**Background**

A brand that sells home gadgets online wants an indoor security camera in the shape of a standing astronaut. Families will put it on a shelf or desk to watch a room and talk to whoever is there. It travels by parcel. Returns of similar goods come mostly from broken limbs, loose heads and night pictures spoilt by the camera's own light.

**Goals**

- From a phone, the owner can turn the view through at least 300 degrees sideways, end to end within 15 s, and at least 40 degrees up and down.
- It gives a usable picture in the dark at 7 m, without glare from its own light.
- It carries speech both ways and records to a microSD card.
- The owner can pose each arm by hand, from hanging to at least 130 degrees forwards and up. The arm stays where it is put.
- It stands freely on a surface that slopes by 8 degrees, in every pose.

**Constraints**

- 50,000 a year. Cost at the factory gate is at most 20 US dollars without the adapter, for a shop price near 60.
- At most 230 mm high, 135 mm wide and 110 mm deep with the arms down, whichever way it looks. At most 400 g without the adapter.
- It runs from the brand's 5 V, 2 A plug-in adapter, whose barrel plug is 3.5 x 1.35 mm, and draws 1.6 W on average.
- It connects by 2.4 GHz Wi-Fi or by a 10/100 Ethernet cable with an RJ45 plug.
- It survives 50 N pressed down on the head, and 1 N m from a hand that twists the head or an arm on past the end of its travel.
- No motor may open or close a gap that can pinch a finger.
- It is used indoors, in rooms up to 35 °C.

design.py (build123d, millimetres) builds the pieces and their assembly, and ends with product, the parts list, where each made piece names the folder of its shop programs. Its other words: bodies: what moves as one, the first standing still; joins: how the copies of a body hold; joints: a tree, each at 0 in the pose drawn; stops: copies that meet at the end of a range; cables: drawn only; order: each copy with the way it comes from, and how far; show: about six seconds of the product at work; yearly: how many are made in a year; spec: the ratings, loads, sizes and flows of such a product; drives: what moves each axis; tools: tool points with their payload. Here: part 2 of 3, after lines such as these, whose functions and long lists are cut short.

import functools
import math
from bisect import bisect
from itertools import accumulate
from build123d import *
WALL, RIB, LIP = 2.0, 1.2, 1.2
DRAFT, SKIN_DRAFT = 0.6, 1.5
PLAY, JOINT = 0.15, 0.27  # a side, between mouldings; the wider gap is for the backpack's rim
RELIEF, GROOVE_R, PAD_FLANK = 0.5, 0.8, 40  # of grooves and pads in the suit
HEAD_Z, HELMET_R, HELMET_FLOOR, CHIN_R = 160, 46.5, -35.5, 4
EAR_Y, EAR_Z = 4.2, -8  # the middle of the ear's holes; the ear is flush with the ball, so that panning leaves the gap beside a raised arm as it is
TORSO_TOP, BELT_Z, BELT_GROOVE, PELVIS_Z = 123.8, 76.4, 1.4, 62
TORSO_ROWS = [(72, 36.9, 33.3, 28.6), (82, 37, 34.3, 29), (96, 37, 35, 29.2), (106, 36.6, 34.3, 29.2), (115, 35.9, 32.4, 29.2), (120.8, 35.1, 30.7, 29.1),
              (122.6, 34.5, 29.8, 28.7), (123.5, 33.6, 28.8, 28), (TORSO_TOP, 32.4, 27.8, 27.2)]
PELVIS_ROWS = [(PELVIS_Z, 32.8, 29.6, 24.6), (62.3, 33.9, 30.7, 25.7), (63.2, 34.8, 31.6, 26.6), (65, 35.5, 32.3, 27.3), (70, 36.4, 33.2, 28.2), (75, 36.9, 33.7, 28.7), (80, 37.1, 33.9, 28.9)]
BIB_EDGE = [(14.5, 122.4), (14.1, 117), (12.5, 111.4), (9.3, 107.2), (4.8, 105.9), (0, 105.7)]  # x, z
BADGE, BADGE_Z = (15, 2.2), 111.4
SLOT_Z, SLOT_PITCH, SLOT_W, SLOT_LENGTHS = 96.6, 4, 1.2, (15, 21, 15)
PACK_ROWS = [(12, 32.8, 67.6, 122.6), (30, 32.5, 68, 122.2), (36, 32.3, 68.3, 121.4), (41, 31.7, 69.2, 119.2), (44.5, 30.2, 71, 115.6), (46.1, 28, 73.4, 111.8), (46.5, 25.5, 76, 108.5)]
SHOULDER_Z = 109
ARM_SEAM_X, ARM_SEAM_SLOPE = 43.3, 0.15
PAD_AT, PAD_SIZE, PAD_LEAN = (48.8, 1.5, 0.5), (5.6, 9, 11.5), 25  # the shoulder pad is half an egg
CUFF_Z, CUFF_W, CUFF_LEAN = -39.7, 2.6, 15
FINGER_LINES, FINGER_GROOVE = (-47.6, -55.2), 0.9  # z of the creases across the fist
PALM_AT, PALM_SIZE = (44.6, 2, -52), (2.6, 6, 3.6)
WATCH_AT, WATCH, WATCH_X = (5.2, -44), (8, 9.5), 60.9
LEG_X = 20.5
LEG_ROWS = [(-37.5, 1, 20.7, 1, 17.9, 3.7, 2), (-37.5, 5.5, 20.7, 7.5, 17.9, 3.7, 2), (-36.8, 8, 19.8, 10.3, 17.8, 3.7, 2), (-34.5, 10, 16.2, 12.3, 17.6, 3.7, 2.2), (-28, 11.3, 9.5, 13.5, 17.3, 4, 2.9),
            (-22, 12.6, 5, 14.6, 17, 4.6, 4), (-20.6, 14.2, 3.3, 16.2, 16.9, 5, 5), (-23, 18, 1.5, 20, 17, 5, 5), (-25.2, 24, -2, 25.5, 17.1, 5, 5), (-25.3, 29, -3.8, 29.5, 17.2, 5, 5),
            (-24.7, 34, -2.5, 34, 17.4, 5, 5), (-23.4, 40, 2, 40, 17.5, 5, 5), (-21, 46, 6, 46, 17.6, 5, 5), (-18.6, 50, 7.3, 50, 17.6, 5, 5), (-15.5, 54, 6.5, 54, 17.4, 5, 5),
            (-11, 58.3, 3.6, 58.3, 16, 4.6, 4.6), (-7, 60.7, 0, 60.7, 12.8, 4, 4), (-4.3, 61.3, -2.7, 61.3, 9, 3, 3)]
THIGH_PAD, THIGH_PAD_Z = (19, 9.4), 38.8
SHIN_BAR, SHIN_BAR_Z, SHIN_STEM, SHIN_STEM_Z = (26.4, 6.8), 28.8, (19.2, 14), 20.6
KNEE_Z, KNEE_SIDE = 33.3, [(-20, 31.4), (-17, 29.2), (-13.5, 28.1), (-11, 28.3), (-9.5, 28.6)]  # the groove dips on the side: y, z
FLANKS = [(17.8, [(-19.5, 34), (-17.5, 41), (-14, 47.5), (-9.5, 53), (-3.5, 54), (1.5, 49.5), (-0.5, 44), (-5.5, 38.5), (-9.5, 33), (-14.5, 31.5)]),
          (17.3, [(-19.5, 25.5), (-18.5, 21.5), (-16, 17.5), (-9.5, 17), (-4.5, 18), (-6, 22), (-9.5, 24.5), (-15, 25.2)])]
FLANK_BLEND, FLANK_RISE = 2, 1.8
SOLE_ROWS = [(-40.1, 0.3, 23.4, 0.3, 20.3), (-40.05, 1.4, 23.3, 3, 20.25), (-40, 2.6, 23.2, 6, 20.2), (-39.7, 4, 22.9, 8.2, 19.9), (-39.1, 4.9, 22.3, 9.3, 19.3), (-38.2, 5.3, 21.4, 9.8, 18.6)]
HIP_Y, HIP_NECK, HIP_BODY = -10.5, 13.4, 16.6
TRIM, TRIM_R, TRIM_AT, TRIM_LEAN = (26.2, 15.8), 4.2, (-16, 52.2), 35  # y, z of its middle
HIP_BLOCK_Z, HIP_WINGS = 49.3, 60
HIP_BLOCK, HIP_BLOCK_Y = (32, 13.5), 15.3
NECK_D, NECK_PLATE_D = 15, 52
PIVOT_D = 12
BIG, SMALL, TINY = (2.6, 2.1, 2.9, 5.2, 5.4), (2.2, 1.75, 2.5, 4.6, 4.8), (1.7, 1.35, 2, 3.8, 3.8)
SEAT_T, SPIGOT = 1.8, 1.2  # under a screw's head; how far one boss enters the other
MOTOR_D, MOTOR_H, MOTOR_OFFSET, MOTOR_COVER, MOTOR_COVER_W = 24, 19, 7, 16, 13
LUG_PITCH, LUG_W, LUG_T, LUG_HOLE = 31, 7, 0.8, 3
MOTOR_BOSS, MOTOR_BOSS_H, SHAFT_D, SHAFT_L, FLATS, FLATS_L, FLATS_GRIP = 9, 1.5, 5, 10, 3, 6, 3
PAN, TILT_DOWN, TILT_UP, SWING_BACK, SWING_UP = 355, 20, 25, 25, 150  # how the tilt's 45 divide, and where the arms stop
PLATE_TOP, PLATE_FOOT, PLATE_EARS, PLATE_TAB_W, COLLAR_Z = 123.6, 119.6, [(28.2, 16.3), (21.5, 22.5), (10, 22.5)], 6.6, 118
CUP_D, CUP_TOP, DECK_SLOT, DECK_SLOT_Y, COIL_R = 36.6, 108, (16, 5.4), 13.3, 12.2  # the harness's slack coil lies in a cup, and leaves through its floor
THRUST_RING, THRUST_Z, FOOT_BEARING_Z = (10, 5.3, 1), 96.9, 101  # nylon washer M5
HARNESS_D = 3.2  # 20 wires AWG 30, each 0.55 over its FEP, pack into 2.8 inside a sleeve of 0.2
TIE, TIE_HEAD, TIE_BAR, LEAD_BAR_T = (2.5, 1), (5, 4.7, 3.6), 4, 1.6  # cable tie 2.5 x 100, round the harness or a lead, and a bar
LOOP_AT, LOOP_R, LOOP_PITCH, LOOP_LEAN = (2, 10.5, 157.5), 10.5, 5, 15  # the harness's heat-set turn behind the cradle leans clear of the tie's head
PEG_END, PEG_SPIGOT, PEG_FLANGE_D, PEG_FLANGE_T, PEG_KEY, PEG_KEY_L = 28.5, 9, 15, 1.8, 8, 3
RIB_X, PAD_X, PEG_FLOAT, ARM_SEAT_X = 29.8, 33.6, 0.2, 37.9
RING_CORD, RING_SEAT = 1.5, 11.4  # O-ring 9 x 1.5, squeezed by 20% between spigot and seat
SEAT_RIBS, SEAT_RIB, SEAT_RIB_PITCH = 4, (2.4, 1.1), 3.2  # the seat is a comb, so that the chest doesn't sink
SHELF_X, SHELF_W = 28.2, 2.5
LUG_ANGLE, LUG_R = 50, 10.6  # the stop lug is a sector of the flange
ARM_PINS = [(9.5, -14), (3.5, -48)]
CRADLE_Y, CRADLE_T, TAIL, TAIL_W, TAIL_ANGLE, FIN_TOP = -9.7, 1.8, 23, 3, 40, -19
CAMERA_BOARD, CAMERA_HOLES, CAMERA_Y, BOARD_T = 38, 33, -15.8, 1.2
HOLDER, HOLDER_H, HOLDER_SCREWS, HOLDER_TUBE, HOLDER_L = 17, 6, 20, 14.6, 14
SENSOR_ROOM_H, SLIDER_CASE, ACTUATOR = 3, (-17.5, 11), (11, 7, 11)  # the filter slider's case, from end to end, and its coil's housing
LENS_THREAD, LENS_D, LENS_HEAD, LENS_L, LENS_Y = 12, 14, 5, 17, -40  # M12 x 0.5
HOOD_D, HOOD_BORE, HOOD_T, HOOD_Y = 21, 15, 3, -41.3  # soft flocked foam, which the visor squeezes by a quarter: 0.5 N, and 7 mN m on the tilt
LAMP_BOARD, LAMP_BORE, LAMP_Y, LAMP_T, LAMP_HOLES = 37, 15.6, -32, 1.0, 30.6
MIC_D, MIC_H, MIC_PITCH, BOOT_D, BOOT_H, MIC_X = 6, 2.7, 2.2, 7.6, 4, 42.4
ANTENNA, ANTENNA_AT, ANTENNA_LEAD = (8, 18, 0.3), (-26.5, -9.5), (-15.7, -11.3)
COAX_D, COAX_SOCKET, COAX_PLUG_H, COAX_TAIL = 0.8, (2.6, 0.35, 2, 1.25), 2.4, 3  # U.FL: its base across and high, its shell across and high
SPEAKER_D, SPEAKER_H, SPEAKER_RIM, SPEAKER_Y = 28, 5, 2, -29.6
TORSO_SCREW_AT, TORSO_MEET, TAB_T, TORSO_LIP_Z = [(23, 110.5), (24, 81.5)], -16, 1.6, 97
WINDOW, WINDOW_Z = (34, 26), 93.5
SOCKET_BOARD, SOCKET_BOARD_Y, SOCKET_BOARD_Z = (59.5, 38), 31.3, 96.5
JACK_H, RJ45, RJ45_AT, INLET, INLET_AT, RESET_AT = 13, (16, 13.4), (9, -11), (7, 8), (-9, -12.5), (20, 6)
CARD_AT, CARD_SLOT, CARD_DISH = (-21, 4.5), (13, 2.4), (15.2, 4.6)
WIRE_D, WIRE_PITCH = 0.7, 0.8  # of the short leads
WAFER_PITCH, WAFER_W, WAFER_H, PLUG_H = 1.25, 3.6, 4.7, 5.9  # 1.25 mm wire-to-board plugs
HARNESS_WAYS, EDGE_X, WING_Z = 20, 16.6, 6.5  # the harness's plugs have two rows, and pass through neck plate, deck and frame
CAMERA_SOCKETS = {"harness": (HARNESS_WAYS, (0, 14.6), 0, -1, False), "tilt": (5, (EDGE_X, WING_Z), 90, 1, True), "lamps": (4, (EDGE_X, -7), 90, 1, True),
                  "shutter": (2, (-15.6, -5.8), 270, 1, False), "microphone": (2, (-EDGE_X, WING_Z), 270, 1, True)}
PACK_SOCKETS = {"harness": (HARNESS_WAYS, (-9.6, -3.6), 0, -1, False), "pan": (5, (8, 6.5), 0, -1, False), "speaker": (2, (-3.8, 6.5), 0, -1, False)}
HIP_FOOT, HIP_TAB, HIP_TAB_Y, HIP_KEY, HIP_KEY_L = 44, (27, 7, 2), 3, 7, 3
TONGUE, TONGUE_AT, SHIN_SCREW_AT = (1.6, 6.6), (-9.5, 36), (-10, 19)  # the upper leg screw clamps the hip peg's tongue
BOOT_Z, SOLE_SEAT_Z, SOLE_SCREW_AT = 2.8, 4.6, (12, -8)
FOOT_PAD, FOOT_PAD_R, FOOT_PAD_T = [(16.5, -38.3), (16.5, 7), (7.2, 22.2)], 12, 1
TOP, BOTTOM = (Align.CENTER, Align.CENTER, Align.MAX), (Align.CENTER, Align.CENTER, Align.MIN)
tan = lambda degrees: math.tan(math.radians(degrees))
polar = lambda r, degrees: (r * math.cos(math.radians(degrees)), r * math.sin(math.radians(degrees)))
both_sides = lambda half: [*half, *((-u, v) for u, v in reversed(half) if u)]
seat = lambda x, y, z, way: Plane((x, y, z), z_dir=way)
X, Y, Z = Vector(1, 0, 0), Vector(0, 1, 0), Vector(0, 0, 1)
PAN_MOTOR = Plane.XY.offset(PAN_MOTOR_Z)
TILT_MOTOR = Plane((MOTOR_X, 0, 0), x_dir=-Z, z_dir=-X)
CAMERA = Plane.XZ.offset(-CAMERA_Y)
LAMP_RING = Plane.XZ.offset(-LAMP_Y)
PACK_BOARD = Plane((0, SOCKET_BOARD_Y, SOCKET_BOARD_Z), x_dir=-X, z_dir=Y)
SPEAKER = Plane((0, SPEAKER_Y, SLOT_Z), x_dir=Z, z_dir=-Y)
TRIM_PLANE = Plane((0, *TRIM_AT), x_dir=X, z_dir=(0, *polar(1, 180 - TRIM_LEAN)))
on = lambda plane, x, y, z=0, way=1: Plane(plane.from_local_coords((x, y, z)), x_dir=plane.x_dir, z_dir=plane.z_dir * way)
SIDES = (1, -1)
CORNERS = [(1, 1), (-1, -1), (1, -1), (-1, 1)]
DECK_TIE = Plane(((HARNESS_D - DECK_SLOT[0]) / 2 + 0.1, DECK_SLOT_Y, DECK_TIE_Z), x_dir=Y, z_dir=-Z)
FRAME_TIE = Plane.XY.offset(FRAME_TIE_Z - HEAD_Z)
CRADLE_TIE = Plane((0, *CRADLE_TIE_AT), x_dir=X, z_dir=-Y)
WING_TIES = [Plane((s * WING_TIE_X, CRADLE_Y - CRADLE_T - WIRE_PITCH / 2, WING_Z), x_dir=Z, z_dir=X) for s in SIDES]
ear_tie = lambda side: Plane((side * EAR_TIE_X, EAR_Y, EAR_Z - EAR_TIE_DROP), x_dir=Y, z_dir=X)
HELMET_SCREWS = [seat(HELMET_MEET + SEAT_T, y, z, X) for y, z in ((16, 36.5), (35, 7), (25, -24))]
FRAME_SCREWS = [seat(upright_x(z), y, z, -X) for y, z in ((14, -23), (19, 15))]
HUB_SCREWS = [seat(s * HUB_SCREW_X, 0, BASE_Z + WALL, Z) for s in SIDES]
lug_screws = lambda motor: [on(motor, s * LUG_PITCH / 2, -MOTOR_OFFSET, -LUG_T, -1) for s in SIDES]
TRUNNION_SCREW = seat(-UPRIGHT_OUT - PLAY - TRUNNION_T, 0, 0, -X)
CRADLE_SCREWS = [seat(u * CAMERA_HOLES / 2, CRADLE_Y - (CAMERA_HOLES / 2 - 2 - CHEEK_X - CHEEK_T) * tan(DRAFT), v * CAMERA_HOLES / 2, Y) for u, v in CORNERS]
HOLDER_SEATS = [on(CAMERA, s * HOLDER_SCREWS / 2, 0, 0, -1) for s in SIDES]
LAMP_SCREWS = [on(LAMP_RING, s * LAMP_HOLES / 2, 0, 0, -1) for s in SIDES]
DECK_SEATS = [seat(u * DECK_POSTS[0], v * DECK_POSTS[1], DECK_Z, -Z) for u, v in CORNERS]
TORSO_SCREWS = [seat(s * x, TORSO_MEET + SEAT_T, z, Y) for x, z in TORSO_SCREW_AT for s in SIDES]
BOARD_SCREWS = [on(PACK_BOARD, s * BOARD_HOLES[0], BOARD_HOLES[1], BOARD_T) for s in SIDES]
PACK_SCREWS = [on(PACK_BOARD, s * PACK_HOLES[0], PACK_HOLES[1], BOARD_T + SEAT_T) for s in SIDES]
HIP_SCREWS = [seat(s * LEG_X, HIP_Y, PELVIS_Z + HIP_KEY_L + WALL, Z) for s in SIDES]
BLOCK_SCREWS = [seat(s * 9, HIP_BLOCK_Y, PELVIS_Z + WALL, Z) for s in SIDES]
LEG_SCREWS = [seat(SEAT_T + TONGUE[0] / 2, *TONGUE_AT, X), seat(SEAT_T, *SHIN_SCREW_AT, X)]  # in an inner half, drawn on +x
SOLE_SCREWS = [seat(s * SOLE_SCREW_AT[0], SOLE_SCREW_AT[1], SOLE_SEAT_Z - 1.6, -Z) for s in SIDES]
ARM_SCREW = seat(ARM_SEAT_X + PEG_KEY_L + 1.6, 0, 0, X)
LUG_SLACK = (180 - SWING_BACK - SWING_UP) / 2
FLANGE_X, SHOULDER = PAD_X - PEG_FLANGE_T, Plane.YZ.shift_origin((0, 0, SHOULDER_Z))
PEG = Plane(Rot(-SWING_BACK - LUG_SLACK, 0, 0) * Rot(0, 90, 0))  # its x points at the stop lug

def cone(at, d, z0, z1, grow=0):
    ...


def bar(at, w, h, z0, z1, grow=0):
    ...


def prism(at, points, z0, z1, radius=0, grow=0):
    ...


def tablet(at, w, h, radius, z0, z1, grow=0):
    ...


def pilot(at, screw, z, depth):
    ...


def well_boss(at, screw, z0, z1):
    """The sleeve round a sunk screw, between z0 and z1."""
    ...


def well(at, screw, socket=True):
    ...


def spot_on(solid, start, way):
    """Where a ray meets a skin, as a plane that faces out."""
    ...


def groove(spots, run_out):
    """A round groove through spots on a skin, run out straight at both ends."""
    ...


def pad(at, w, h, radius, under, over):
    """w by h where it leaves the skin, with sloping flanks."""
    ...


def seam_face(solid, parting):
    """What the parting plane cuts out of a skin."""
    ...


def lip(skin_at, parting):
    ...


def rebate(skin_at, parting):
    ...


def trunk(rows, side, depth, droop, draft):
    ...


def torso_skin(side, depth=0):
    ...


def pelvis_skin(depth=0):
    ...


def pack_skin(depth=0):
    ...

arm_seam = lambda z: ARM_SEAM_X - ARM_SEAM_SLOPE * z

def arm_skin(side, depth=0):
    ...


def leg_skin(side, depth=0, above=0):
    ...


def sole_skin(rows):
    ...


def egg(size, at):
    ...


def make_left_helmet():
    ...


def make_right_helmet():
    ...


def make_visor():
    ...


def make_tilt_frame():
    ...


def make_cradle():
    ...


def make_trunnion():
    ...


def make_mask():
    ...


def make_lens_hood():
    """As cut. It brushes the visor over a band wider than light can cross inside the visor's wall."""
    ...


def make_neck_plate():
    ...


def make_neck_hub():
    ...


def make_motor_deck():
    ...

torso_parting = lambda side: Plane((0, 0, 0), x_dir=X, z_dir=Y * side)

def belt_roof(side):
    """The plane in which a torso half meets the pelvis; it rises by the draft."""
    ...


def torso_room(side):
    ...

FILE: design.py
def torso_ribs(side):
    """The shoulders' seats and the shelves for the neck plate."""
    at, ribs = lambda x, z: Plane((x, 0, z), x_dir=X, z_dir=Y * side), []
    for s in SIDES:
        ribs += [bar(at(s * (RIB_X - RIB / 2), SHOULDER_Z + 2.5), RIB, 27, -3, 35, 1), bar(at(s * (PAD_X + PEG_FLOAT + 3), SHOULDER_Z + 2.5), 6, 27, -3, 35, 1)]
        ribs += [bar(at(s * (FLANGE_X - PEG_FLOAT - SEAT_RIB[0] / 2), SHOULDER_Z + (k - (SEAT_RIBS - 1) / 2) * SEAT_RIB_PITCH), *SEAT_RIB, -3, 35, 1) for k in range(SEAT_RIBS)]  # hold the friction ring
        ribs += [bar(at(s * SHELF_X, PLATE_FOOT - RIB / 2 - 0.25), SHELF_W, RIB, -3, 35, 1)]
    return ribs


def torso_openings():
    steps = ((PIVOT_D + 2 * PLAY, PAD_X - 1, 40), (PEG_SPIGOT + 2 * PLAY, PEG_END - 0.4, RIB_X + 1), (RING_SEAT, RIB_X, FLANGE_X + 0.5))
    bores = [cone(SHOULDER, d, s * x0, s * x1) for d, x0, x1 in steps for s in SIDES]
    return [*bores, cone(Plane.XY, NECK_PLATE_D + 0.4, PLATE_FOOT + 0.2, TORSO_TOP + 1)]


def bib_groove():
    return groove([spot_on(torso_skin(-1), (x, -50, z), Y) for x, z in both_sides(BIB_EDGE)], 1.5)


def badge():
    at = spot_on(torso_skin(-1), (0, -50, BADGE_Z), Y)
    return pad(on(at, 0, 0, 0, -1), *BADGE, BADGE[1] / 2 - 0.05, 0.5, RELIEF)


def make_torso_front():
    bosses = [at.offset(-SEAT_T - TAB_T) for at in TORSO_SCREWS]
    with BuildPart() as front:
        add(torso_skin(-1))
        add([bib_groove(), badge()], mode=Mode.SUBTRACT)
        split(bisect_by=torso_parting(-1))
        with BuildPart(mode=Mode.SUBTRACT):
            add(torso_room(-1))
            add(torso_ribs(-1) + [cone(at, BIG[3], 0, -20, 1) - pilot(at, BIG, 0, 21) for at in bosses], mode=Mode.SUBTRACT)
            add(cone(SPEAKER, SPEAKER_D + 0.3 + 2, -1.8, 8, 3) - cone(SPEAKER, SPEAKER_D + 0.3, 0, -3) - cone(SPEAKER, SPEAKER_D - 2.4, -1, 9, -3), mode=Mode.SUBTRACT)
        add(lip(lambda depth: torso_skin(-1, depth), torso_parting(-1)) & bar(Plane.XY, 80, 20, PELVIS_Z, TORSO_LIP_Z))
        split(bisect_by=belt_roof(-1))
        add(torso_openings(), mode=Mode.SUBTRACT)
        with BuildSketch(Plane.XZ.offset(-SPEAKER_Y + 1)):
            for k, length in enumerate(SLOT_LENGTHS):
                with Locations((0, SLOT_Z + (k - 1) * SLOT_PITCH)):
                    SlotOverall(length, SLOT_W)
        extrude(amount=8, mode=Mode.SUBTRACT)
    return front.part


def arm_stop(side, up):
    """A rib whose end a flank of the peg's lug meets."""
    (z0, y0), (z1, y1) = (polar(r, LUG_ANGLE / 2 - LUG_SLACK) for r in (PEG_FLANGE_D / 2 + 0.3, LUG_R + 0.3))
    outline = [(y0, z0), (35, z0 - 35 * tan(DRAFT)), (35, z1 + 35 * tan(DRAFT)), (y1, z1)]
    return prism(SHOULDER, [(y, up * z) for y, z in outline][::up], side * (RIB_X - 0.5), side * (PAD_X + 1))


def make_torso_rear():
    stands = [seat(at.origin.X, SOCKET_BOARD_Y, at.origin.Z, Y) for at in BOARD_SCREWS + PACK_SCREWS]
    with BuildPart() as rear:
        add(torso_skin(1))
        add([cone(at, SMALL[3] + 0.4, 0, -7, 1) for at in stands])
        split(bisect_by=torso_parting(1))
        with BuildPart(mode=Mode.SUBTRACT):
            add(torso_room(1))
            add(torso_ribs(1) + [well_boss(at, BIG, -at.origin.Y - 2, 40) for at in TORSO_SCREWS], mode=Mode.SUBTRACT)
            add([cone(at, SMALL[3], -9, -1, 1) for at in stands], mode=Mode.SUBTRACT)
            add([arm_stop(*corner) for corner in CORNERS], mode=Mode.SUBTRACT)
        add([well_boss(at, BIG, -SEAT_T, -at.origin.Y) for at in TORSO_SCREWS])
        add(rebate(lambda depth: torso_skin(1, depth), torso_parting(1)) & bar(Plane.XY, 80, 20, PELVIS_Z, TORSO_LIP_Z + 0.3), mode=Mode.SUBTRACT)
        split(bisect_by=belt_roof(1))
        add(torso_openings() + [cut for at in TORSO_SCREWS for cut in well(at, BIG, False)], mode=Mode.SUBTRACT)
        add([cut for at in stands for cut in pilot(at, SMALL, 0, 7.3)], mode=Mode.SUBTRACT)
        add(tablet(Plane.XZ.shift_origin((0, 0, WINDOW_Z)), *WINDOW, 3, -20, -35), mode=Mode.SUBTRACT)  # for the leads
    return rear.part


def make_pelvis():
    floor, ledge = PELVIS_Z + WALL, Plane.XY.offset(BELT_Z - BELT_GROOVE)
    with BuildPart() as pelvis:
        add(pelvis_skin())
        split(bisect_by=ledge, keep=Keep.BOTTOM)
        extrude(seam_face(pelvis_skin(0.7), ledge), amount=BELT_GROOVE, dir=Z)  # the belt's groove runs round this rim
        with BuildPart(mode=Mode.SUBTRACT):
            add(pelvis_skin(WALL))
            split(bisect_by=Plane.XY.offset(floor))
        for at in TORSO_SCREWS[2:]:  # tabs that the torso's screws pass through
            tab = on(Plane.XY, at.origin.X, TORSO_MEET - TAB_T / 2)
            add(bar(tab, 8, TAB_T - 0.1, at.origin.Z + 4, floor - 1, 1))
            add(bar(on(tab, 0, 3), RIB, 6, BELT_Z - 1, floor - 1, 1))
            add(cone(at, BIG[2], 0, -6), mode=Mode.SUBTRACT)
        for at in HIP_SCREWS:
            add(bar(at, HIP_KEY + 2 * WALL, HIP_KEY + 2 * WALL, 0, -HIP_KEY_L - 1, 1))  # the hip's socket, whose front wall joins the tab
            add([bar(at, HIP_KEY + PLAY, HIP_KEY + PLAY, -WALL + 0.1, -HIP_KEY_L - WALL - 1, 1), cone(at, BIG[2], 1, -3)], mode=Mode.SUBTRACT)
        add([cone(at, SMALL[2], 1, -3) for at in BLOCK_SCREWS], mode=Mode.SUBTRACT)
    return pelvis.part


def make_hip_block():
    at = on(Plane.XY, 0, HIP_BLOCK_Y)
    with BuildPart() as block:
        add(tablet(at, *HIP_BLOCK, 3, PELVIS_Z, HIP_BLOCK_Z, -1))
        fillet(block.edges().group_by(Axis.Z)[0], 1.5)
        add(prism(Plane.XY, both_sides([(HIP_WINGS / 2, 2.5), (HIP_WINGS / 2, 10), (HIP_BLOCK[0] / 2 - 4, HIP_BLOCK_Y + 5)]), PELVIS_Z, PELVIS_Z - 1.5, 2))
        add(tablet(at, HIP_BLOCK[0] - 3.2, HIP_BLOCK[1] - 3.2, 1.5, PELVIS_Z + 1, HIP_BLOCK_Z + 1.6, -1), mode=Mode.SUBTRACT)
        for screw in BLOCK_SCREWS:
            add(cone(screw, SMALL[3], -WALL, HIP_BLOCK_Z + 1 - screw.origin.Z, 1))
            add(pilot(screw, SMALL, -WALL, PELVIS_Z - HIP_BLOCK_Z - 1.6), mode=Mode.SUBTRACT)
    return block.part


def card_slot():
    """For a microSD card, 11 x 1, through the backpack's left side; a fingernail reaches the card in the dish."""
    at = Plane(PACK_BOARD.from_local_coords((0, CARD_AT[1], BOARD_T + 1)), x_dir=Z, z_dir=X)
    return tablet(at, *CARD_SLOT, 0.8, SOCKET_BOARD[0] / 2, 80) + pad(on(at, 0, 0, PACK_ROWS[1][1], -1), *CARD_DISH, 2, 0.5, 1.8)


def make_backpack():
    with BuildPart() as pack:
        add(pack_skin())
        with BuildPart(mode=Mode.SUBTRACT):
            add(pack_skin(WALL))
            add([well_boss(at, SMALL, -SEAT_T, 20) for at in PACK_SCREWS], mode=Mode.SUBTRACT)
        add(pack_seat(), mode=Mode.SUBTRACT)
        add([cut for at in PACK_SCREWS for cut in well(at, SMALL, False)], mode=Mode.SUBTRACT)
        with BuildSketch(PACK_BOARD.offset(BOARD_T + 9)):
            with Locations(RJ45_AT):
                RectangleRounded(RJ45[0] + 0.6, RJ45[1] + 0.6, 0.5)
            with Locations(INLET_AT):
                RectangleRounded(INLET[0] + 0.6, INLET[1] + 0.6, 0.5)
            with Locations(RESET_AT):
                Circle(1.25)
        extrude(amount=10, mode=Mode.SUBTRACT)
        add(card_slot(), mode=Mode.SUBTRACT)
    return pack.part


@functools.cache
def pack_seat(depth=-JOINT):
    """The back of torso and pelvis, on which the backpack's rim lies."""
    rows = [*PELVIS_ROWS[2:6], *TORSO_ROWS[1:6], (126, 34.6, 30, 29.1)]
    return trunk(rows, 1, depth, tan(DRAFT), SKIN_DRAFT)


# Arms; the right one is the left one mirrored

ARM_PARTING = Plane((ARM_SEAM_X, 0, 0), x_dir=Y, z_dir=(1, 0, ARM_SEAM_SLOPE))
forearm = lambda z: Plane((50, 0, z), x_dir=X, z_dir=(0, *polar(1, 90 - CUFF_LEAN)))
shoulder_pad = lambda depth=0: egg([size - depth for size in PAD_SIZE], Pos(PAD_AT) * Rot(0, -PAD_LEAN, 0))
palm = lambda more=0: egg([size + more for size in PALM_SIZE], Pos(PALM_AT) * Rot(-CUFF_LEAN, 0, 0))
arm_pins = lambda side: [seat(arm_seam(z), y, z, X * side) for y, z in ARM_PINS]


def sleeve(side):
    """One half of the arm's outside, with its cuff and the creases of the fist."""
    with BuildPart() as half:
        add(arm_skin(side))
        add(arm_skin(side, -RELIEF) & bar(forearm(CUFF_Z), 40, 50, -CUFF_W / 2, CUFF_W / 2))
        for z in FINGER_LINES:
            add(bar(on(forearm(z), 0, -10), 40, 26, -FINGER_GROOVE / 2, FINGER_GROOVE / 2) - arm_skin(side, 0.4), mode=Mode.SUBTRACT)
    return half.part


@functools.cache
def make_left_arm_outer():
    with BuildPart() as half:
        add(sleeve(1))
        add(shoulder_pad())
        add(tablet(Plane((WATCH_X - 4, *WATCH_AT), x_dir=forearm(0).y_dir, z_dir=X), *WATCH, 1.5, 0, 4, -1))
        split(bisect_by=ARM_PARTING)
        with BuildPart(mode=Mode.SUBTRACT):
            add([arm_skin(1, WALL), shoulder_pad(WALL)])
            add([cone(at, 4.2, -3, 20, 1) for at in arm_pins(1)], mode=Mode.SUBTRACT)
        add([cone(at, 2.2, -1, 10, -1) & arm_skin(1, WALL + 0.2) for at in arm_pins(1)], mode=Mode.SUBTRACT)
    return half.part


@functools.cache
def make_left_arm_inner():
    with BuildPart() as half:
        add(sleeve(-1))
        add(palm(), mode=Mode.SUBTRACT)
        split(bisect_by=ARM_PARTING, keep=Keep.BOTTOM)
        with BuildPart(mode=Mode.SUBTRACT):
            add(arm_skin(-1, WALL))
            add([cone(at, 3.2, -3, 20, 1) for at in arm_pins(-1)], mode=Mode.SUBTRACT)
            add(bar(PEG, PEG_KEY + 3, PEG_KEY + 3, ARM_SCREW.origin.X, ARM_SEAT_X - 2, 1), mode=Mode.SUBTRACT)
        add([cone(at, 2, 1, -2.5, -1) for at in arm_pins(-1)])
        add([cone(PEG, PIVOT_D + 0.6, 35, ARM_SEAT_X), bar(PEG, PEG_KEY + 0.2, PEG_KEY + 0.2, 35, ARM_SEAT_X + PEG_KEY_L + 0.1), cone(ARM_SCREW, SMALL[2], 1, -3)], mode=Mode.SUBTRACT)
    return half.part


def mirrored(part):
    with BuildPart() as other:
        add(part)
        mirror(about=Plane.YZ, mode=Mode.REPLACE)
    return other.part


def make_right_arm_outer():
    return mirrored(make_left_arm_outer())


def make_right_arm_inner():
    return mirrored(make_left_arm_inner())


def make_shoulder_peg():
    """Along z, which counts from the robot's middle."""
    with BuildPart() as peg:
        add([cone(Plane.XY, PEG_SPIGOT, FLANGE_X, PEG_END, -1), cone(Plane.XY, PIVOT_D, PAD_X, ARM_SEAT_X, -1), bar(Plane.XY, PEG_KEY, PEG_KEY, ARM_SEAT_X, ARM_SEAT_X + PEG_KEY_L)])
        with BuildSketch(Plane.XY.offset(FLANGE_X)):
            Circle(LUG_R)
            Polygon((0, 0), *(polar(2 * LUG_R, s * LUG_ANGLE / 2) for s in (-1, 1)), align=None, mode=Mode.INTERSECT)
            Circle(PEG_FLANGE_D / 2)
        extrude(amount=PEG_FLANGE_T)
        chamfer(peg.edges().group_by(Axis.Z)[-1] + peg.edges().group_by(Axis.Z)[0], 0.3)
        add([cone(Plane.XY, PEG_SPIGOT - 2.6, PEG_END - 1, ARM_SEAT_X - WALL, -1), *pilot(Plane.XY, SMALL, ARM_SEAT_X + PEG_KEY_L, PEG_KEY_L + WALL + 0.5)], mode=Mode.SUBTRACT)
    return peg.part


# Legs; each half is drawn on +x of the leg's middle plane

def hip_body(gap=0):
    """The outside of a hip peg, about its own axis."""
    body, neck = HIP_BODY / 2 + gap, HIP_NECK / 2 + gap
    with BuildPart() as hip:
        with BuildSketch(Plane.XZ):
            with BuildLine():
                Polyline((neck, PELVIS_Z), (0, PELVIS_Z), (0, HIP_FOOT - gap), (body + 0.1, HIP_FOOT - gap), (body, 53.5))
                Spline((body, 53.5), (body - 0.3, 57), (neck + 0.25, 59.8), (neck, PELVIS_Z), tangents=((-0.015, 1), (-0.03, 1)))
            make_face()
        revolve(axis=Axis.Z)
        split(bisect_by=hip_bevel(gap))
    return hip.part


hip_bevel = lambda gap=0: Plane((0, -HIP_BODY / 2, 48.8), x_dir=X, z_dir=TRIM_PLANE.y_dir).offset(-gap)


def make_hip_peg():
    key_top, fork, tip = PELVIS_Z + HIP_KEY_L, on(Plane.XY, 0, TONGUE_AT[0] - HIP_Y), TONGUE_AT[1] - 2.6
    with BuildPart() as peg:
        add(hip_body())
        add(bar(on(Plane.XY, 0, HIP_TAB_Y), *HIP_TAB[:2], HIP_FOOT, HIP_FOOT + HIP_TAB[2]))
        add(bar(Plane.XY, HIP_KEY, HIP_KEY, PELVIS_Z - 1, key_top, -1))
        chamfer(peg.edges().group_by(Axis.Z)[-1], 0.4)
        with BuildSketch(Plane.XZ):
            Polygon((0, HIP_FOOT - 1), (HIP_BODY / 2 - 1.6, HIP_FOOT - 1), (HIP_BODY / 2 - 1.8, 56), (HIP_NECK / 2 - 1.6, PELVIS_Z - WALL), (BIG[3] / 2 + 0.1, PELVIS_Z - WALL), (BIG[3] / 2, 55.5), (0, 55.5), align=None)
        revolve(axis=Axis.Z, mode=Mode.SUBTRACT)
        with BuildPart():  # a web across the hollow, which runs on as the forked tongue
            add([hip_body(-0.5), bar(fork, 2 * WALL, TONGUE[1], tip, HIP_FOOT + 4, 1)])
            add(bar(Plane.XY, TONGUE[0] - 0.08, 2 * HIP_BODY, tip, PELVIS_Z - 1, 1), mode=Mode.INTERSECT)
            add(bar(fork, 2 * WALL, SMALL[2], TONGUE_AT[1] + SMALL[2] / 2, tip - 1, 1), mode=Mode.SUBTRACT)
        add(pilot(Plane.XY, BIG, key_top, 8.3), mode=Mode.SUBTRACT)
    return peg.part


trim_window = lambda gap=0: tablet(TRIM_PLANE, TRIM[0] + 2 * gap, TRIM[1] + 2 * gap, TRIM_R + gap, -7, 10)
hip_room = lambda: Pos(0, HIP_Y, 0) * hip_body(PLAY)


thigh = lambda depth: leg_skin(0, depth, 25)
in_trim = lambda solid: TRIM_PLANE.to_local_coords(solid)


def make_thigh_trim():
    """About its own middle, facing +z."""
    with BuildPart() as trim:
        add(in_trim(trim_window() & thigh(0)))
        add(in_trim(tablet(on(TRIM_PLANE, 0, -3.5), TRIM[0] - 3, TRIM[1] - 4, 2, -7, 10) & thigh(WALL + 0.1)))  # its flange lies behind the leg's wall
        add(in_trim(thigh(WALL + 1.1)), mode=Mode.SUBTRACT)
        add(in_trim(hip_room()), mode=Mode.SUBTRACT)
    return trim.part


def knee_groove():
    rays = [((x, -50, KNEE_Z), Y) for x in (0.2, 5, 10, 13.5)] + [((30, y, z), -X) for y, z in KNEE_SIDE]
    return groove([spot_on(leg_skin(1), *ray) for ray in rays], 4)


def flank(x, outline):
    """A flat face on the leg's side, which blends out into the skin."""
    middle = sum((Vector(point) for point in outline), Vector()) / len(outline)
    with BuildPart() as solid:
        for sink, more in ((FLANK_RISE, FLANK_BLEND), (0, 0)):
            with BuildSketch(Plane.YZ.offset(x - sink)):
                with BuildLine():
                    Spline(*(Vector(point) + (Vector(point) - middle).normalized() * more for point in outline), periodic=True)
                make_face()
        loft(ruled=True)
    return solid.part


@functools.cache
def leg_outside():
    front = lambda z: Plane((0, (at := spot_on(leg_skin(1), (5, -50, z), Y)).origin.Y, z), x_dir=X, z_dir=(0, at.z_dir.Y, at.z_dir.Z))
    with BuildPart() as leg:
        add(leg_skin(1))
        with BuildPart():  # thigh pad and shin guard
            add([pad(front(THIGH_PAD_Z), *THIGH_PAD, 1.2, 1.5, 1), pad(front(SHIN_BAR_Z), *SHIN_BAR, 2.4, 2.5, 1), pad(front(SHIN_STEM_Z), *SHIN_STEM, 1.2, 1.5, 1)])
            add(leg_skin(1, -RELIEF), mode=Mode.INTERSECT)
        add([flank(*face) for face in FLANKS])
        add(knee_groove(), mode=Mode.SUBTRACT)
        split(bisect_by=Plane.YZ)
    return leg.part


boot_floor = Plane(Pos(0, 0, BOOT_Z) * Rot(0, -DRAFT, 0))


def leg_ribs():
    """The socket for the hip peg's tab, and the block for the sole's screw."""
    tab = Plane((0, HIP_Y + HIP_TAB_Y, HIP_FOOT + HIP_TAB[2] / 2), x_dir=Y, z_dir=X)
    start = HIP_BODY / 2 + 1
    socket = bar(tab, HIP_TAB[1] + 2.6, HIP_TAB[2] + 2.6, start, 20, 1) - bar(tab, HIP_TAB[1] + 0.25, HIP_TAB[2] + 0.25, start - 1, 21, -1)
    return [socket, bar(Plane((0, SOLE_SCREW_AT[1], SOLE_SEAT_Z + 2.8), x_dir=Y, z_dir=X), SMALL[3], 5.55, SOLE_SCREW_AT[0] - SMALL[3] / 2, 20, 1)]


@functools.cache
def leg_half(inner):
    upper, lower = LEG_SCREWS
    bosses = [seat(at.origin.X - SEAT_T, at.origin.Y, at.origin.Z, -X) for at in LEG_SCREWS]
    with BuildPart() as half:
        add(leg_outside())
        with BuildPart(mode=Mode.SUBTRACT):
            add(leg_skin(1, WALL))
            add(leg_ribs() + ([well_boss(upper, SMALL, -SEAT_T, 25), well_boss(lower, SMALL, -4, 25)] if inner else [cone(at, SMALL[3], 0, -25, 1) for at in bosses]), mode=Mode.SUBTRACT)
        if inner:
            add(well_boss(lower, SMALL, -SEAT_T - SPIGOT, -SEAT_T))
            add(lip(lambda depth: leg_skin(1, depth), Plane.YZ))
            add(well(upper, SMALL, False) + well(lower, SMALL), mode=Mode.SUBTRACT)
        else:
            add(rebate(lambda depth: leg_skin(1, depth), Plane.YZ), mode=Mode.SUBTRACT)
            add([cut for at in bosses for cut in pilot(at, SMALL, 0, 14)], mode=Mode.SUBTRACT)
        split(bisect_by=boot_floor)
        add(trim_window(0.1), mode=Mode.SUBTRACT)
        add(hip_room(), mode=Mode.SUBTRACT)
        add(pilot(SOLE_SCREWS[0], SMALL, -1.6, 6.5), mode=Mode.SUBTRACT)
    return half.part


def make_left_leg_outer():
    return leg_half(False)


def make_left_leg_inner():
    return mirrored(leg_half(True))


def make_right_leg_outer():
    return mirrored(leg_half(False))


def make_right_leg_inner():
    return leg_half(True)


def tread(more, z0, z1):
    """The foot pad's outline, grown by more."""
    with BuildPart() as solid:
        with BuildSketch(Plane.XY.offset(z0)) as outline:
            Polygon(*both_sides(FOOT_PAD), align=None)
            fillet(outline.vertices(), FOOT_PAD_R)
            if more:
                offset(amount=more)
        extrude(amount=z1 - z0)
    return solid.part


def make_sole():
    toe, _, heel, _, half = LEG_ROWS[0][:5]
    with BuildPart() as sole:
        add(sole_skin(SOLE_ROWS))
        add(sole_skin([(toe - more, z, heel + more, z, half + more) for z, more in ((BOOT_Z, PLAY), (7, PLAY + 0.05), (12, PLAY + 0.1))]), mode=Mode.SUBTRACT)  # the boot stands in it
        add([cone(at, SMALL[4] + 2.2, -1.6, 1, 1) for at in SOLE_SCREWS])
        add(tread(0.3, -1, FOOT_PAD_T), mode=Mode.SUBTRACT)
        add([cut for at in SOLE_SCREWS for cut in well(at, SMALL, False)], mode=Mode.SUBTRACT)
    return sole.part


def make_foot_pad():
    return tread(0, 0, FOOT_PAD_T)


# Circuit boards, bare

spots = lambda board, seats: [tuple(board.to_local_coords(at.origin))[:2] for at in seats]


def make_camera_board():
    with BuildPart() as board:
        with BuildSketch():
            RectangleRounded(CAMERA_BOARD, CAMERA_BOARD, 2)
            with Locations(spots(CAMERA, CRADLE_SCREWS)):
                Circle(SMALL[2] / 2, mode=Mode.SUBTRACT)
            with Locations(spots(CAMERA, HOLDER_SEATS)):
                Circle(TINY[2] / 2, mode=Mode.SUBTRACT)
        extrude(amount=BOARD_T)
    return board.part


def make_lamp_board():
    with BuildPart() as board:
        with BuildSketch():
            Circle(LAMP_BOARD / 2)
            Circle(LAMP_BORE / 2, mode=Mode.SUBTRACT)
            with Locations(spots(LAMP_RING, LAMP_SCREWS)):
                Circle(TINY[2] / 2, mode=Mode.SUBTRACT)
        extrude(amount=LAMP_T)
    return board.part


def make_socket_board():
    with BuildPart() as board:
        with BuildSketch():
            RectangleRounded(*SOCKET_BOARD, 5)
            with Locations(spots(PACK_BOARD, BOARD_SCREWS + PACK_SCREWS)):
                Circle(SMALL[2] / 2, mode=Mode.SUBTRACT)
        extrude(amount=BOARD_T)
    return board.part


# Bought parts: outsides only, and sockets and plugs without their contacts

def make_screw(screw, length):
    d = screw[0]
    with BuildPart() as part:
        with BuildSketch(Plane.XZ):
            Polygon((0, -length), (0.1 * d, -length), (d / 2, 0.8 * d - length), (d / 2, 0), (0.95 * d, 0), (0.95 * d, 0.48 * d), (0.63 * d, 0.83 * d), (0, 0.83 * d), align=None)
        revolve(axis=Axis.Z)
        with BuildSketch(Plane.XY.offset(0.4 * d)):
            Rectangle(d, d / 4)
            Rectangle(d / 4, d)
        extrude(amount=d, mode=Mode.SUBTRACT)
    return part.part

def make_stepper_motor():
    with BuildPart() as motor:
        with Locations((0, -MOTOR_OFFSET)):
            Cylinder(MOTOR_D / 2, MOTOR_H, align=TOP)
        fillet(motor.edges().group_by(Axis.Z)[0], 0.8)
        with BuildSketch():
            with Locations((0, -MOTOR_OFFSET)):
                SlotOverall(LUG_PITCH + LUG_W, LUG_W)
                with GridLocations(LUG_PITCH, 0, 2, 1):
                    Circle(LUG_HOLE / 2, mode=Mode.SUBTRACT)
        extrude(amount=-LUG_T)
        Cylinder(MOTOR_BOSS / 2, MOTOR_BOSS_H, align=BOTTOM)
        Cylinder(SHAFT_D / 2 + 0.05, 12, mode=Mode.SUBTRACT)
    return motor.part


def make_stepper_cover():
    with BuildPart() as cover:
        with Locations((0, -MOTOR_OFFSET - MOTOR_COVER, 1 - MOTOR_H)):
            Box(MOTOR_COVER_W, MOTOR_COVER / 2, MOTOR_H - 2.5, align=(Align.CENTER, Align.MIN, Align.MIN))
        fillet(cover.edges().filter_by(Axis.Z), 1)
        with Locations((0, -MOTOR_OFFSET)):
            Cylinder(MOTOR_D / 2, MOTOR_H, align=TOP, mode=Mode.SUBTRACT)
    return cover.part


def make_stepper_shaft():
    with BuildPart() as shaft:
        with Locations((0, 0, SHAFT_L)):
            Cylinder(SHAFT_D / 2, SHAFT_L + 5.5, align=TOP)
            chamfer(shaft.edges().group_by(Axis.Z)[-1], 0.3)
            with GridLocations(0, FLATS + 2, 1, 2):
                Box(SHAFT_D, 2, FLATS_L, align=TOP, mode=Mode.SUBTRACT)
    return shaft.part


def make_lens_holder():
    with BuildPart() as holder:
        Box(HOLDER, HOLDER, SENSOR_ROOM_H, align=BOTTOM)
        with Locations((0, SLIDER_CASE[0], SENSOR_ROOM_H)):  # the day and night filters slide in this case, which stands over the board's parts
            Box(HOLDER, SLIDER_CASE[1] - SLIDER_CASE[0], HOLDER_H - SENSOR_ROOM_H, align=(Align.CENTER, Align.MIN, Align.MIN))
            Box(*ACTUATOR[:2], ACTUATOR[2] - SENSOR_ROOM_H, align=(Align.CENTER, Align.MIN, Align.MIN))
        fillet(holder.edges().filter_by(Axis.Z), 1)
        Cylinder(HOLDER_TUBE / 2, HOLDER_L, align=BOTTOM)
        with BuildSketch():
            SlotOverall(HOLDER_SCREWS + 4, 4)
            with GridLocations(HOLDER_SCREWS, 0, 2, 1):
                Circle(TINY[1] / 2, mode=Mode.SUBTRACT)
        extrude(amount=HOLDER_H - 1)
        Box(HOLDER - 2.4, HOLDER - 2.4, SENSOR_ROOM_H, align=BOTTOM, mode=Mode.SUBTRACT)  # room for the sensor
        Box(7, 6, HOLDER_H, align=BOTTOM, mode=Mode.SUBTRACT)  # the shutter's window
        with Locations((0, 0, HOLDER_H - 1)):
            Cylinder(LENS_THREAD / 2, HOLDER_L, align=BOTTOM, mode=Mode.SUBTRACT)
    return holder.part


def make_lens_barrel():
    with BuildPart() as barrel:
        with BuildSketch(Plane.XZ):
            Polygon((2, -LENS_L), (LENS_THREAD / 2, -LENS_L), (LENS_THREAD / 2, -LENS_HEAD), (LENS_D / 2, -LENS_HEAD), (LENS_D / 2, -0.4), (LENS_D / 2 - 0.4, 0), (5.4, 0), (4, -1.5), (4.5, -2), (4.5, -4), (2, -4), align=None)
        revolve(axis=Axis.Z)
    return barrel.part


def make_lens_glass():
    with BuildPart() as glass:
        with BuildSketch(Plane.XZ):
            with BuildLine():
                Polyline((0, -0.4), (0, 1 - LENS_L), (2, 1 - LENS_L), (2, -4), (4.5, -4), (4.5, -2), (4, -1.5))
                TangentArc((0, -0.4), (4, -1.5), tangent=(1, 0))
            make_face()
        revolve(axis=Axis.Z)
    return glass.part


def make_speaker_basket():
    lip_r = SPEAKER_D / 2 - SPEAKER_RIM
    with BuildPart() as basket:
        with BuildSketch(Plane.XZ):
            Polygon((0, -2.6), (10.4, -2.6), (lip_r - 0.4, -0.6), (lip_r, -0.6), (lip_r, 0), (SPEAKER_D / 2, 0), (SPEAKER_D / 2, -1.1), (lip_r, -1.1), (10.8, -3.1), (6.75, -3.1), (6.75, -SPEAKER_H), (0, -SPEAKER_H), align=None)
        revolve(axis=Axis.Z)
        with PolarLocations(8.7, 6):
            Hole(1.1)
        with Locations((0, -8.7, -3.1)):  # terminals
            Box(5, 3.2, 0.7, align=TOP)
    return basket.part


def make_speaker_cone():
    lip_r = SPEAKER_D / 2 - SPEAKER_RIM
    with BuildPart() as membrane:
        with BuildSketch(Plane.XZ):
            Polygon((0, -1.1), (3, -1.4), (4.9, -2), (9.5, -0.6), (lip_r, -0.6), (lip_r, -0.35), (9.5, -0.35), (4.9, -1.75), (3, -1.15), (0, -0.85), align=None)
        revolve(axis=Axis.Z)
    return membrane.part


def make_microphone():
    with BuildPart() as capsule:
        with Locations((0, 0, -0.7)):
            Cylinder(MIC_D / 2, MIC_H, align=TOP)
        with Locations([(s * MIC_PITCH / 2, 0, -0.7 - MIC_H) for s in SIDES]):
            Cylinder(0.65, 0.2, align=TOP)
    return capsule.part


def make_microphone_boot():
    with BuildPart() as boot:
        Cylinder(BOOT_D / 2, BOOT_H, align=TOP)
        with Locations((0, 0, -0.7)):
            Cylinder(MIC_D / 2, BOOT_H, align=TOP, mode=Mode.SUBTRACT)
        Hole(2)
    return boot.part


def make_antenna():
    with BuildPart() as film:
        Box(*ANTENNA, align=BOTTOM)
    return film.part


def make_antenna_socket():
    with BuildPart() as socket:
        Box(COAX_SOCKET[0], COAX_SOCKET[0], COAX_SOCKET[1], align=BOTTOM)
        Cylinder(COAX_SOCKET[2] / 2, COAX_SOCKET[3], align=BOTTOM)
    return socket.part


def make_antenna_plug():
    with BuildPart() as plug:
        with Locations((0, 0, COAX_PLUG_H)):
            Cylinder(COAX_SOCKET[0] / 2, COAX_PLUG_H - COAX_SOCKET[1], align=TOP)
            Box(COAX_TAIL, 1.6, 1.1, align=(Align.MAX, Align.CENTER, Align.MAX))
        Cylinder(COAX_SOCKET[2] / 2 - 0.02, COAX_SOCKET[3], align=BOTTOM, mode=Mode.SUBTRACT)
    return plug.part


def make_thrust_ring():
    with BuildPart() as ring:
        Cylinder(THRUST_RING[0] / 2, THRUST_RING[2], align=BOTTOM)
        Hole(THRUST_RING[1] / 2)
    return ring.part


def make_friction_ring():
    with BuildPart() as ring:
        Torus((PEG_SPIGOT + RING_CORD) / 2, RING_CORD / 2)
    return ring.part


def make_cable_tie(thick=HARNESS_D, bar_t=WALL):
    """Drawn tight round a bundle, which runs along z, and the bar on its -y side."""
    back = -thick / 2 - bar_t - 0.1
    with BuildPart() as tie:
        with BuildSketch():
            with BuildSketch(mode=Mode.PRIVATE) as bundle:
                Polygon(*both_sides([(TIE_BAR / 2, back), (TIE_BAR / 2, thick / 2)]), align=None)
                fillet(bundle.vertices().group_by(Axis.Y)[-1], thick / 2)
            offset(bundle.sketch, amount=TIE[1])
            add(bundle.sketch, mode=Mode.SUBTRACT)
        extrude(amount=TIE[0] / 2, both=True)
        with Locations((TIE_BAR / 2, back - 0.2, 0)):
            Box(TIE_HEAD[0], TIE_HEAD[2], TIE_HEAD[1], align=(Align.CENTER, Align.MAX, Align.CENTER))
        with Locations((TIE_BAR / 2 + 0.6, back - TIE[1], 0)):  # the pawl's window
            Box(TIE[1] + 0.8, TIE_HEAD[2], TIE[0] + 0.2, align=(Align.CENTER, Align.MAX, Align.CENTER), mode=Mode.SUBTRACT)
    return tie.part


def make_lead_tie():
    return make_cable_tie(WIRE_PITCH, LEAD_BAR_T)


def make_network_socket():
    """For an RJ45 plug, 11.7 x 6.6 without its latch."""
    with BuildPart() as socket:
        Box(*RJ45, JACK_H, align=BOTTOM)
        with BuildSketch(Plane.XY.offset(JACK_H)):
            Polygon(*both_sides([(2, -5.6), (2, -4), (3.15, -4), (3.15, -2.4), (5.95, -2.4), (5.95, 4.4)]), align=None)
        extrude(amount=1.5 - JACK_H, mode=Mode.SUBTRACT)
    return socket.part


def make_power_inlet():
    """For a 3.5 x 1.35 barrel plug."""
    with BuildPart() as inlet:
        Box(*INLET, JACK_H, align=BOTTOM)
        with BuildSketch(Plane.XY.offset(JACK_H)):
            Circle(3.8 / 2)
            Circle(1.3 / 2, mode=Mode.SUBTRACT)
        extrude(amount=-9, mode=Mode.SUBTRACT)
    return inlet.part


wafer_rows = lambda ways: 2 if ways == HARNESS_WAYS else 1
wafer_length = lambda ways: (ways / wafer_rows(ways) - 1) * WAFER_PITCH + 3
wafer_width = lambda ways: WAFER_W + (wafer_rows(ways) - 1) * WAFER_PITCH


def wafer_mouth(ways, gap):
    """With the rib that keys the plug."""
    with BuildSketch(Plane.XY.offset(1.2)) as mouth:
        Rectangle(wafer_length(ways) - 1 + gap, wafer_width(ways) - 1 + gap)
        with Locations((0, wafer_width(ways) / 2 - 0.5)):
            Rectangle(1 + gap, 0.5 + gap)
    return mouth.sketch


def make_wafer(ways):
    with BuildPart() as wafer:
        Box(wafer_length(ways), wafer_width(ways), WAFER_H, align=BOTTOM)
        extrude(wafer_mouth(ways, 0), amount=WAFER_H, mode=Mode.SUBTRACT)
    return wafer.part


def make_plug(ways):
    with BuildPart() as plug:
        extrude(wafer_mouth(ways, 0.04), amount=WAFER_H - 1.2)
        with Locations((0, 0, WAFER_H)):
            Box(wafer_length(ways), wafer_width(ways) - 0.4, PLUG_H - WAFER_H, align=BOTTOM)
    return plug.part


def socket_place(board, socket):
    _, (x, y), turn, side, lying = socket
    place = on(board, x, y, BOARD_T * (side > 0), side).location * Rot(0, 0, turn)
    return place * Pos(0, WAFER_H / 2, WAFER_W / 2) * Rot(90, 0, 0) if lying else place


HEAD = Pos(0, 0, HEAD_Z)
LEGS = [Pos(s * LEG_X, 0, 0) for s in SIDES]
ARMS = Pos(0, 0, SHOULDER_Z)
other_side = lambda at: Plane((-at.origin.X, at.origin.Y, at.origin.Z), x_dir=(-at.x_dir.X, at.x_dir.Y, at.x_dir.Z), z_dir=(-at.z_dir.X, at.z_dir.Y, at.z_dir.Z))
pair = lambda at: [at, other_side(at)]
MOTORS = [PAN_MOTOR.location, HEAD * TILT_MOTOR.location]
LENS = HEAD * Plane.XZ.offset(-LENS_Y).location
MIC = HEAD * Plane((-MIC_X, EAR_Y, EAR_Z), x_dir=Y, z_dir=-X).location
COAX = on(CAMERA, *ANTENNA_LEAD, 0, -1)
FILM = Plane((ANTENNA_AT[0], CRADLE_Y - CRADLE_T, ANTENNA_AT[1]), x_dir=X, z_dir=-Y)
SOCKETS = {**{f"camera {name}": (socket[0], HEAD * socket_place(CAMERA, socket)) for name, socket in CAMERA_SOCKETS.items()},
           **{f"pack {name}": (socket[0], socket_place(PACK_BOARD, socket)) for name, socket in PACK_SOCKETS.items()}}
sockets_of = lambda ways: [place for n, place in SOCKETS.values() if n == ways]

if __name__ == "__main__":
    peg, friction_ring, hip_peg, trim, sole, foot_pad = make_shoulder_peg(), make_friction_ring(), make_hip_peg(), make_thigh_trim(), make_sole(), make_foot_pad()
    motor, motor_cover, motor_shaft = make_stepper_motor(), make_stepper_cover(), make_stepper_shaft()
    big_long, big_short, small_long, small_short, tiny = make_screw(BIG, 9.5), make_screw(BIG, 6.5), make_screw(SMALL, 9.5), make_screw(SMALL, 6.5), make_screw(TINY, 5)
    cradle_screw, tie, lead_tie = make_screw(SMALL, 13), make_cable_tie(), make_lead_tie()
    wafers, plugs = ({ways: make(ways) for ways in (2, 4, 5, HARNESS_WAYS)} for make in (make_wafer, make_plug))
    assembly = Compound(children=[
        Location() * make_torso_front(),  # Torso front-1
        Location() * make_torso_rear(),  # Torso rear-1
        Location() * make_pelvis(),  # Pelvis-1
        Location() * make_hip_block(),  # Hip block-1
        Location() * make_backpack(),  # Backpack-1
        LEGS[0] * make_left_leg_outer(),  # Left leg outer-1
        LEGS[0] * make_left_leg_inner(),  # Left leg inner-1
        LEGS[1] * make_right_leg_outer(),  # Right leg outer-1
        LEGS[1] * make_right_leg_inner(),  # Right leg inner-1
        *[leg * Pos(0, HIP_Y, 0) * hip_peg for leg in LEGS],  # Hip peg
        *[leg * TRIM_PLANE.location * trim for leg in LEGS],  # Thigh trim
        *[leg * sole for leg in LEGS],  # Sole
        *[leg * foot_pad for leg in LEGS],  # Foot pad
        ARMS * make_left_arm_outer(),  # Left arm outer-1
        ARMS * make_left_arm_inner(),  # Left arm inner-1
        ARMS * make_right_arm_outer(),  # Right arm outer-1
        ARMS * make_right_arm_inner(),  # Right arm inner-1
        *[ARMS * at.location * peg for at in pair(PEG)],  # Shoulder peg
        *[ARMS * at.offset((RIB_X + FLANGE_X) / 2).location * friction_ring for at in pair(PEG)],  # Friction ring
        Location() * make_neck_plate(),  # Neck plate-1
        Location() * make_neck_hub(),  # Neck hub-1
        Location() * make_motor_deck(),  # Motor deck-1
        Pos(0, 0, THRUST_Z) * make_thrust_ring(),  # Thrust ring-1
        DECK_TIE.location * tie,  # Cable tie-1
        *[HEAD * at.location * tie for at in (FRAME_TIE, CRADLE_TIE)],  # Cable tie
        *[HEAD * at.location * lead_tie for at in (*WING_TIES, ear_tie(-1))],  # Lead tie
        *[place * motor for place in MOTORS],  # Stepper motor
        *[place * motor_cover for place in MOTORS],  # Stepper cover
        *[place * motor_shaft for place in MOTORS],  # Stepper shaft
        HEAD * make_left_helmet(),  # Left helmet-1
        HEAD * make_right_helmet(),  # Right helmet-1
        HEAD * make_visor(),  # Visor-1
        HEAD * make_tilt_frame(),  # Tilt frame-1
        HEAD * make_cradle(),  # Cradle-1
        HEAD * TRUNNION_SCREW.location * make_trunnion(),  # Trunnion-1
        HEAD * make_mask(),  # Mask-1
        HEAD * Plane.XZ.offset(-HOOD_Y).location * make_lens_hood(),  # Lens hood-1
        HEAD * CAMERA.location * make_camera_board(),  # Camera board-1
        HEAD * LAMP_RING.location * make_lamp_board(),  # Lamp board-1
        PACK_BOARD.location * make_socket_board(),  # Socket board-1
        HEAD * CAMERA.offset(BOARD_T).location * make_lens_holder(),  # Lens holder-1
        LENS * make_lens_barrel(),  # Lens barrel-1
        LENS * make_lens_glass(),  # Lens glass-1
        SPEAKER.location * make_speaker_basket(),  # Speaker basket-1
        SPEAKER.location * make_speaker_cone(),  # Speaker cone-1
        MIC * make_microphone(),  # Microphone-1
        MIC * make_microphone_boot(),  # Microphone boot-1
        HEAD * FILM.location * make_antenna(),  # Antenna-1
        HEAD * COAX.location * make_antenna_socket(),  # Antenna socket-1
        HEAD * COAX.location * make_antenna_plug(),  # Antenna plug-1
        on(PACK_BOARD, *RJ45_AT, BOARD_T).location * make_network_socket(),  # Network socket-1
        on(PACK_BOARD, *INLET_AT, BOARD_T).location * make_power_inlet(),  # Power inlet-1
        *[place * wafers[HARNESS_WAYS] for place in sockets_of(HARNESS_WAYS)],  # Socket 20-way
        *[place * wafers[5] for place in sockets_of(5)],  # Socket 5-way
        *[place * wafers[4] for place in sockets_of(4)],  # Socket 4-way
        *[place * wafers[2] for place in sockets_of(2)],  # Socket 2-way
        *[place * plugs[HARNESS_WAYS] for place in sockets_of(HARNESS_WAYS)],  # Plug 20-way
        *[place * plugs[5] for place in sockets_of(5)],  # Plug 5-way
        *[place * plugs[4] for place in sockets_of(4)],  # Plug 4-way
        *[place * plugs[2] for place in sockets_of(2)],  # Plug 2-way
        *[HEAD * at.location * big_long for at in HELMET_SCREWS],  # Helmet screw
        *[HEAD * at.location * big_long for at in FRAME_SCREWS],  # Frame screw
        *[at.location * big_long for at in TORSO_SCREWS],  # Torso screw
        *[at.location * big_long for at in HIP_SCREWS],  # Hip screw
        *[place * at.location * big_short for place in MOTORS for at in lug_screws(Plane.XY)],  # Motor screw
        *[HEAD * at.location * small_long for at in HUB_SCREWS],  # Hub screw
        *[HEAD * at.location * cradle_screw for at in CRADLE_SCREWS],  # Cradle screw
        HEAD * TRUNNION_SCREW.location * small_long,  # Trunnion screw-1
        *[at.location * small_long for at in PACK_SCREWS],  # Backpack screw
        *[at.location * small_short for at in BOARD_SCREWS],  # Board screw
        *[at.location * small_long for at in DECK_SEATS],  # Deck screw
        *[at.location * small_long for at in BLOCK_SCREWS],  # Block screw
        *[leg * pair(at)[1 - k].location * small_long for k, leg in enumerate(LEGS) for at in LEG_SCREWS],  # Leg screw
        *[leg * at.location * small_short for leg in LEGS for at in SOLE_SCREWS],  # Sole screw
        *[ARMS * at.location * small_short for at in pair(ARM_SCREW)],  # Arm screw
        *[HEAD * at.location * tiny for at in HOLDER_SEATS],  # Holder screw
        *[HEAD * at.location * tiny for at in LAMP_SCREWS],  # Lamp screw
    ])

WHITE, GREY, DARK, BLACK = "#f1f1f3 plastic", "#8d8f94 plastic", "#45464a plastic", "#18181a plastic"
STEPPER = "geared stepper motor 24BYJ48 5 V, 1:64, 29 mN m, can 24 x 19, shaft 5 mm"
LENS_UNIT = "board camera lens 3.6 mm F2.0, M12 x 0.5"
LOUDSPEAKER = "small loudspeaker 28 x 5, 8 ohm, 0.5 W"
MICROPHONE = "electret microphone capsule 6 x 2.7, -42 dB, in its rubber boot"
made = lambda finish, material, *names: {name: {"folder": name.lower().replace(" ", "_"), "material": material, "finish": finish} for name in names}
bought = lambda name, material, finish, grams, **more: {"bought": name, "material": material, "finish": finish, "grams": grams, **more}
tapping = lambda size, *names: {f"{name} screw": {"bought": f"TAPPING {size}"} for name in names}
copies = lambda name, *numbers: [f"{name}-{k}" for k in numbers or (1,)]
put = lambda what, way=None, travel=20: {"put": what, **({"from": list(way), "travel": travel} if way else {})}
tied = lambda tie: {"put": [tie], "in_place": "tied"}
plug_in = lambda name, way: put(socket_copies("Plug", f"camera {name}"), way, 30)
stepper = lambda k: [f"Stepper {part}-{k}" for part in ("motor", "cover", "shaft")]


def socket_copies(kind, start, side=0):
    """The sockets or plugs whose names start so: those of one board, of one of its sides, or a single one."""
    ways, sides = [n for n, _ in SOCKETS.values()], [socket[3] for socket in (*CAMERA_SOCKETS.values(), *PACK_SOCKETS.values())]
    return [f"{kind} {ways[k]}-way-{ways[:k + 1].count(ways[k])}" for k, name in enumerate(SOCKETS) if name.startswith(start) and side in (0, sides[k])]


def through_tie(body, tie, way, *across):
    """Both faces of a cable tie, for a bundle that runs that way along it."""
    return [[body, list(tie.offset(s * way * TIE[0] / 2).origin + Z * HEAD_Z * (body != "frame")), list(tie.z_dir * way), *across] for s in (-1, 1)]


def over_wing(side):
    """A lead's way along one of the cradle's wings, through its tie, and forward to its plug."""
    tie, z = WING_TIES[side < 0], HEAD_Z + WING_Z
    return [("camera", (side * 31, tie.origin.Y - 0.1, z), (-side, 0, 0), Z * side), *through_tie("camera", tie, -side, Z * side), ("camera", (side * 22.8, -15.2, z), (side * 0.25, -1, 0), Z * side)]


def lead_end(body, name, way):
    """On a plug's back; way 1 leaves the plug, -1 arrives at it."""
    back = Plane(SOCKETS[name][1]).offset(PLUG_H)
    return [body, list(back.origin), list(back.z_dir * way)]


def wires(colours, start, between, name, terminal_pitch=WIRE_PITCH):
    """A lead's wires side by side: from the terminals, by way of points, to the pins of a plug. A point is body, place, heading, and the way in which the wires lie."""
    body, back, heading = lead_end(between[-1][0], name, -1)
    points = [(*start, terminal_pitch), *((*point, WIRE_PITCH) for point in between), (body, back, heading, Plane(SOCKETS[name][1]).x_dir, WAFER_PITCH)]
    shifts = [k - (len(colours) - 1) / 2 for k in range(len(colours))]
    return [{"d": WIRE_D, "finish": f"{colour} plastic", "through": [[body, list(Vector(at) + across.normalized() * (shift * pitch)), list(heading)] for body, at, heading, across, pitch in points]}
            for colour, shift in zip(colours, shifts)]


def leg_steps(side, k):
    inward = X * (1 if k == 2 else -1)
    return {"group": f"{side.lower()} leg", "steps": [
        put([f"{side} leg outer-1"]), put([f"@{side.lower()} hip"], inward, 35), put([f"{side} leg inner-1"], inward, 25), put(copies("Leg screw", 2 * k - 1, 2 * k), inward, 30),
        put([f"Sole-{k}"], -Z, 15), put(copies("Sole screw", 2 * k - 1, 2 * k), -Z, 15), put([f"Foot pad-{k}"], -Z, 10)]}


def hip_steps(side, k):
    return {"group": f"{side.lower()} hip", "steps": [put([f"Hip peg-{k}"]), put([f"Thigh trim-{k}"], TRIM_PLANE.z_dir, 15)]}


def arm_steps(side, k):
    outward = X * (1 if k == 1 else -1)
    return {"group": f"{side.lower()} arm", "steps": [
        put([f"{side} arm inner-1"]), put([f"Shoulder peg-{k}"], -outward, 10), put([f"Arm screw-{k}"], outward, 15), put([f"{side} arm outer-1"], outward, 20), put([f"Friction ring-{k}"], -outward, 10)]}


arm_body = lambda side, k: [f"{side} arm inner-1", f"{side} arm outer-1", f"Shoulder peg-{k}", f"Friction ring-{k}", f"Arm screw-{k}"]
shoulder = lambda side, k: {"name": f"{side} shoulder", "type": "hinge", "on": "frame", "moves": f"{side} arm", "at": [(3 - 2 * k) * PAD_X, 0, SHOULDER_Z], "axis": [-1, 0, 0],
                            "range": [-SWING_BACK, SWING_UP], "holds_by": [f"Friction ring-{k}", "Torso front-1"]}
STEPPER_WIRES, PAIR = ("red", "orange", "yellow", "pink", "blue"), ("red", "black")
coil = [["frame", [*polar(COIL_R, angle), 109.4 - 1.45 * (angle - 270) / 90], [*polar(1, angle + 90), -0.08]] for angle in range(270, 721, 90)]  # the harness's slack round the hub
LOOP = Plane(LOOP_AT, x_dir=Y, z_dir=X.rotate(Axis.Y, -LOOP_LEAN))
tilt_loop = [["head", list(LOOP.from_local_coords((*polar(LOOP_R, angle), LOOP_PITCH * angle / 360))),
              list(LOOP.from_local_coords((*polar(1, angle - 90), -LOOP_PITCH / (2 * math.pi * LOOP_R))) - LOOP.origin)] for angle in range(0, -451, -90)]
motor_lead = lambda k: Plane(MOTORS[k]).from_local_coords((0, -MOTOR_OFFSET - MOTOR_COVER, 4 - MOTOR_H))

product = {
    "name": "Astronaut camera robot",
    "yearly": 50000,
    "pieces": {
        **made(WHITE, "ABS", "Left helmet", "Right helmet", "Torso front", "Torso rear", "Pelvis", "Neck plate", "Hip peg", "Left arm outer", "Left arm inner", "Right arm outer", "Right arm inner",
               "Left leg outer", "Left leg inner", "Right leg outer", "Right leg inner"),
        **made(GREY, "ABS", "Backpack", "Sole", "Thigh trim"),
        **made(DARK, "ABS", "Hip block"),
        **made(BLACK, "ABS", "Tilt frame", "Cradle", "Mask", "Motor deck"),
        **made(BLACK, "acetal (POM)", "Neck hub", "Shoulder peg", "Trunnion"),
        **made("#0b0b0d plastic", "PC", "Visor"),
        **made("black foam", "foam", "Lens hood"),
        **made("dark grey rubber", "rubber", "Foot pad"),
        **made("green", "FR4", "Camera board", "Lamp board", "Socket board"),
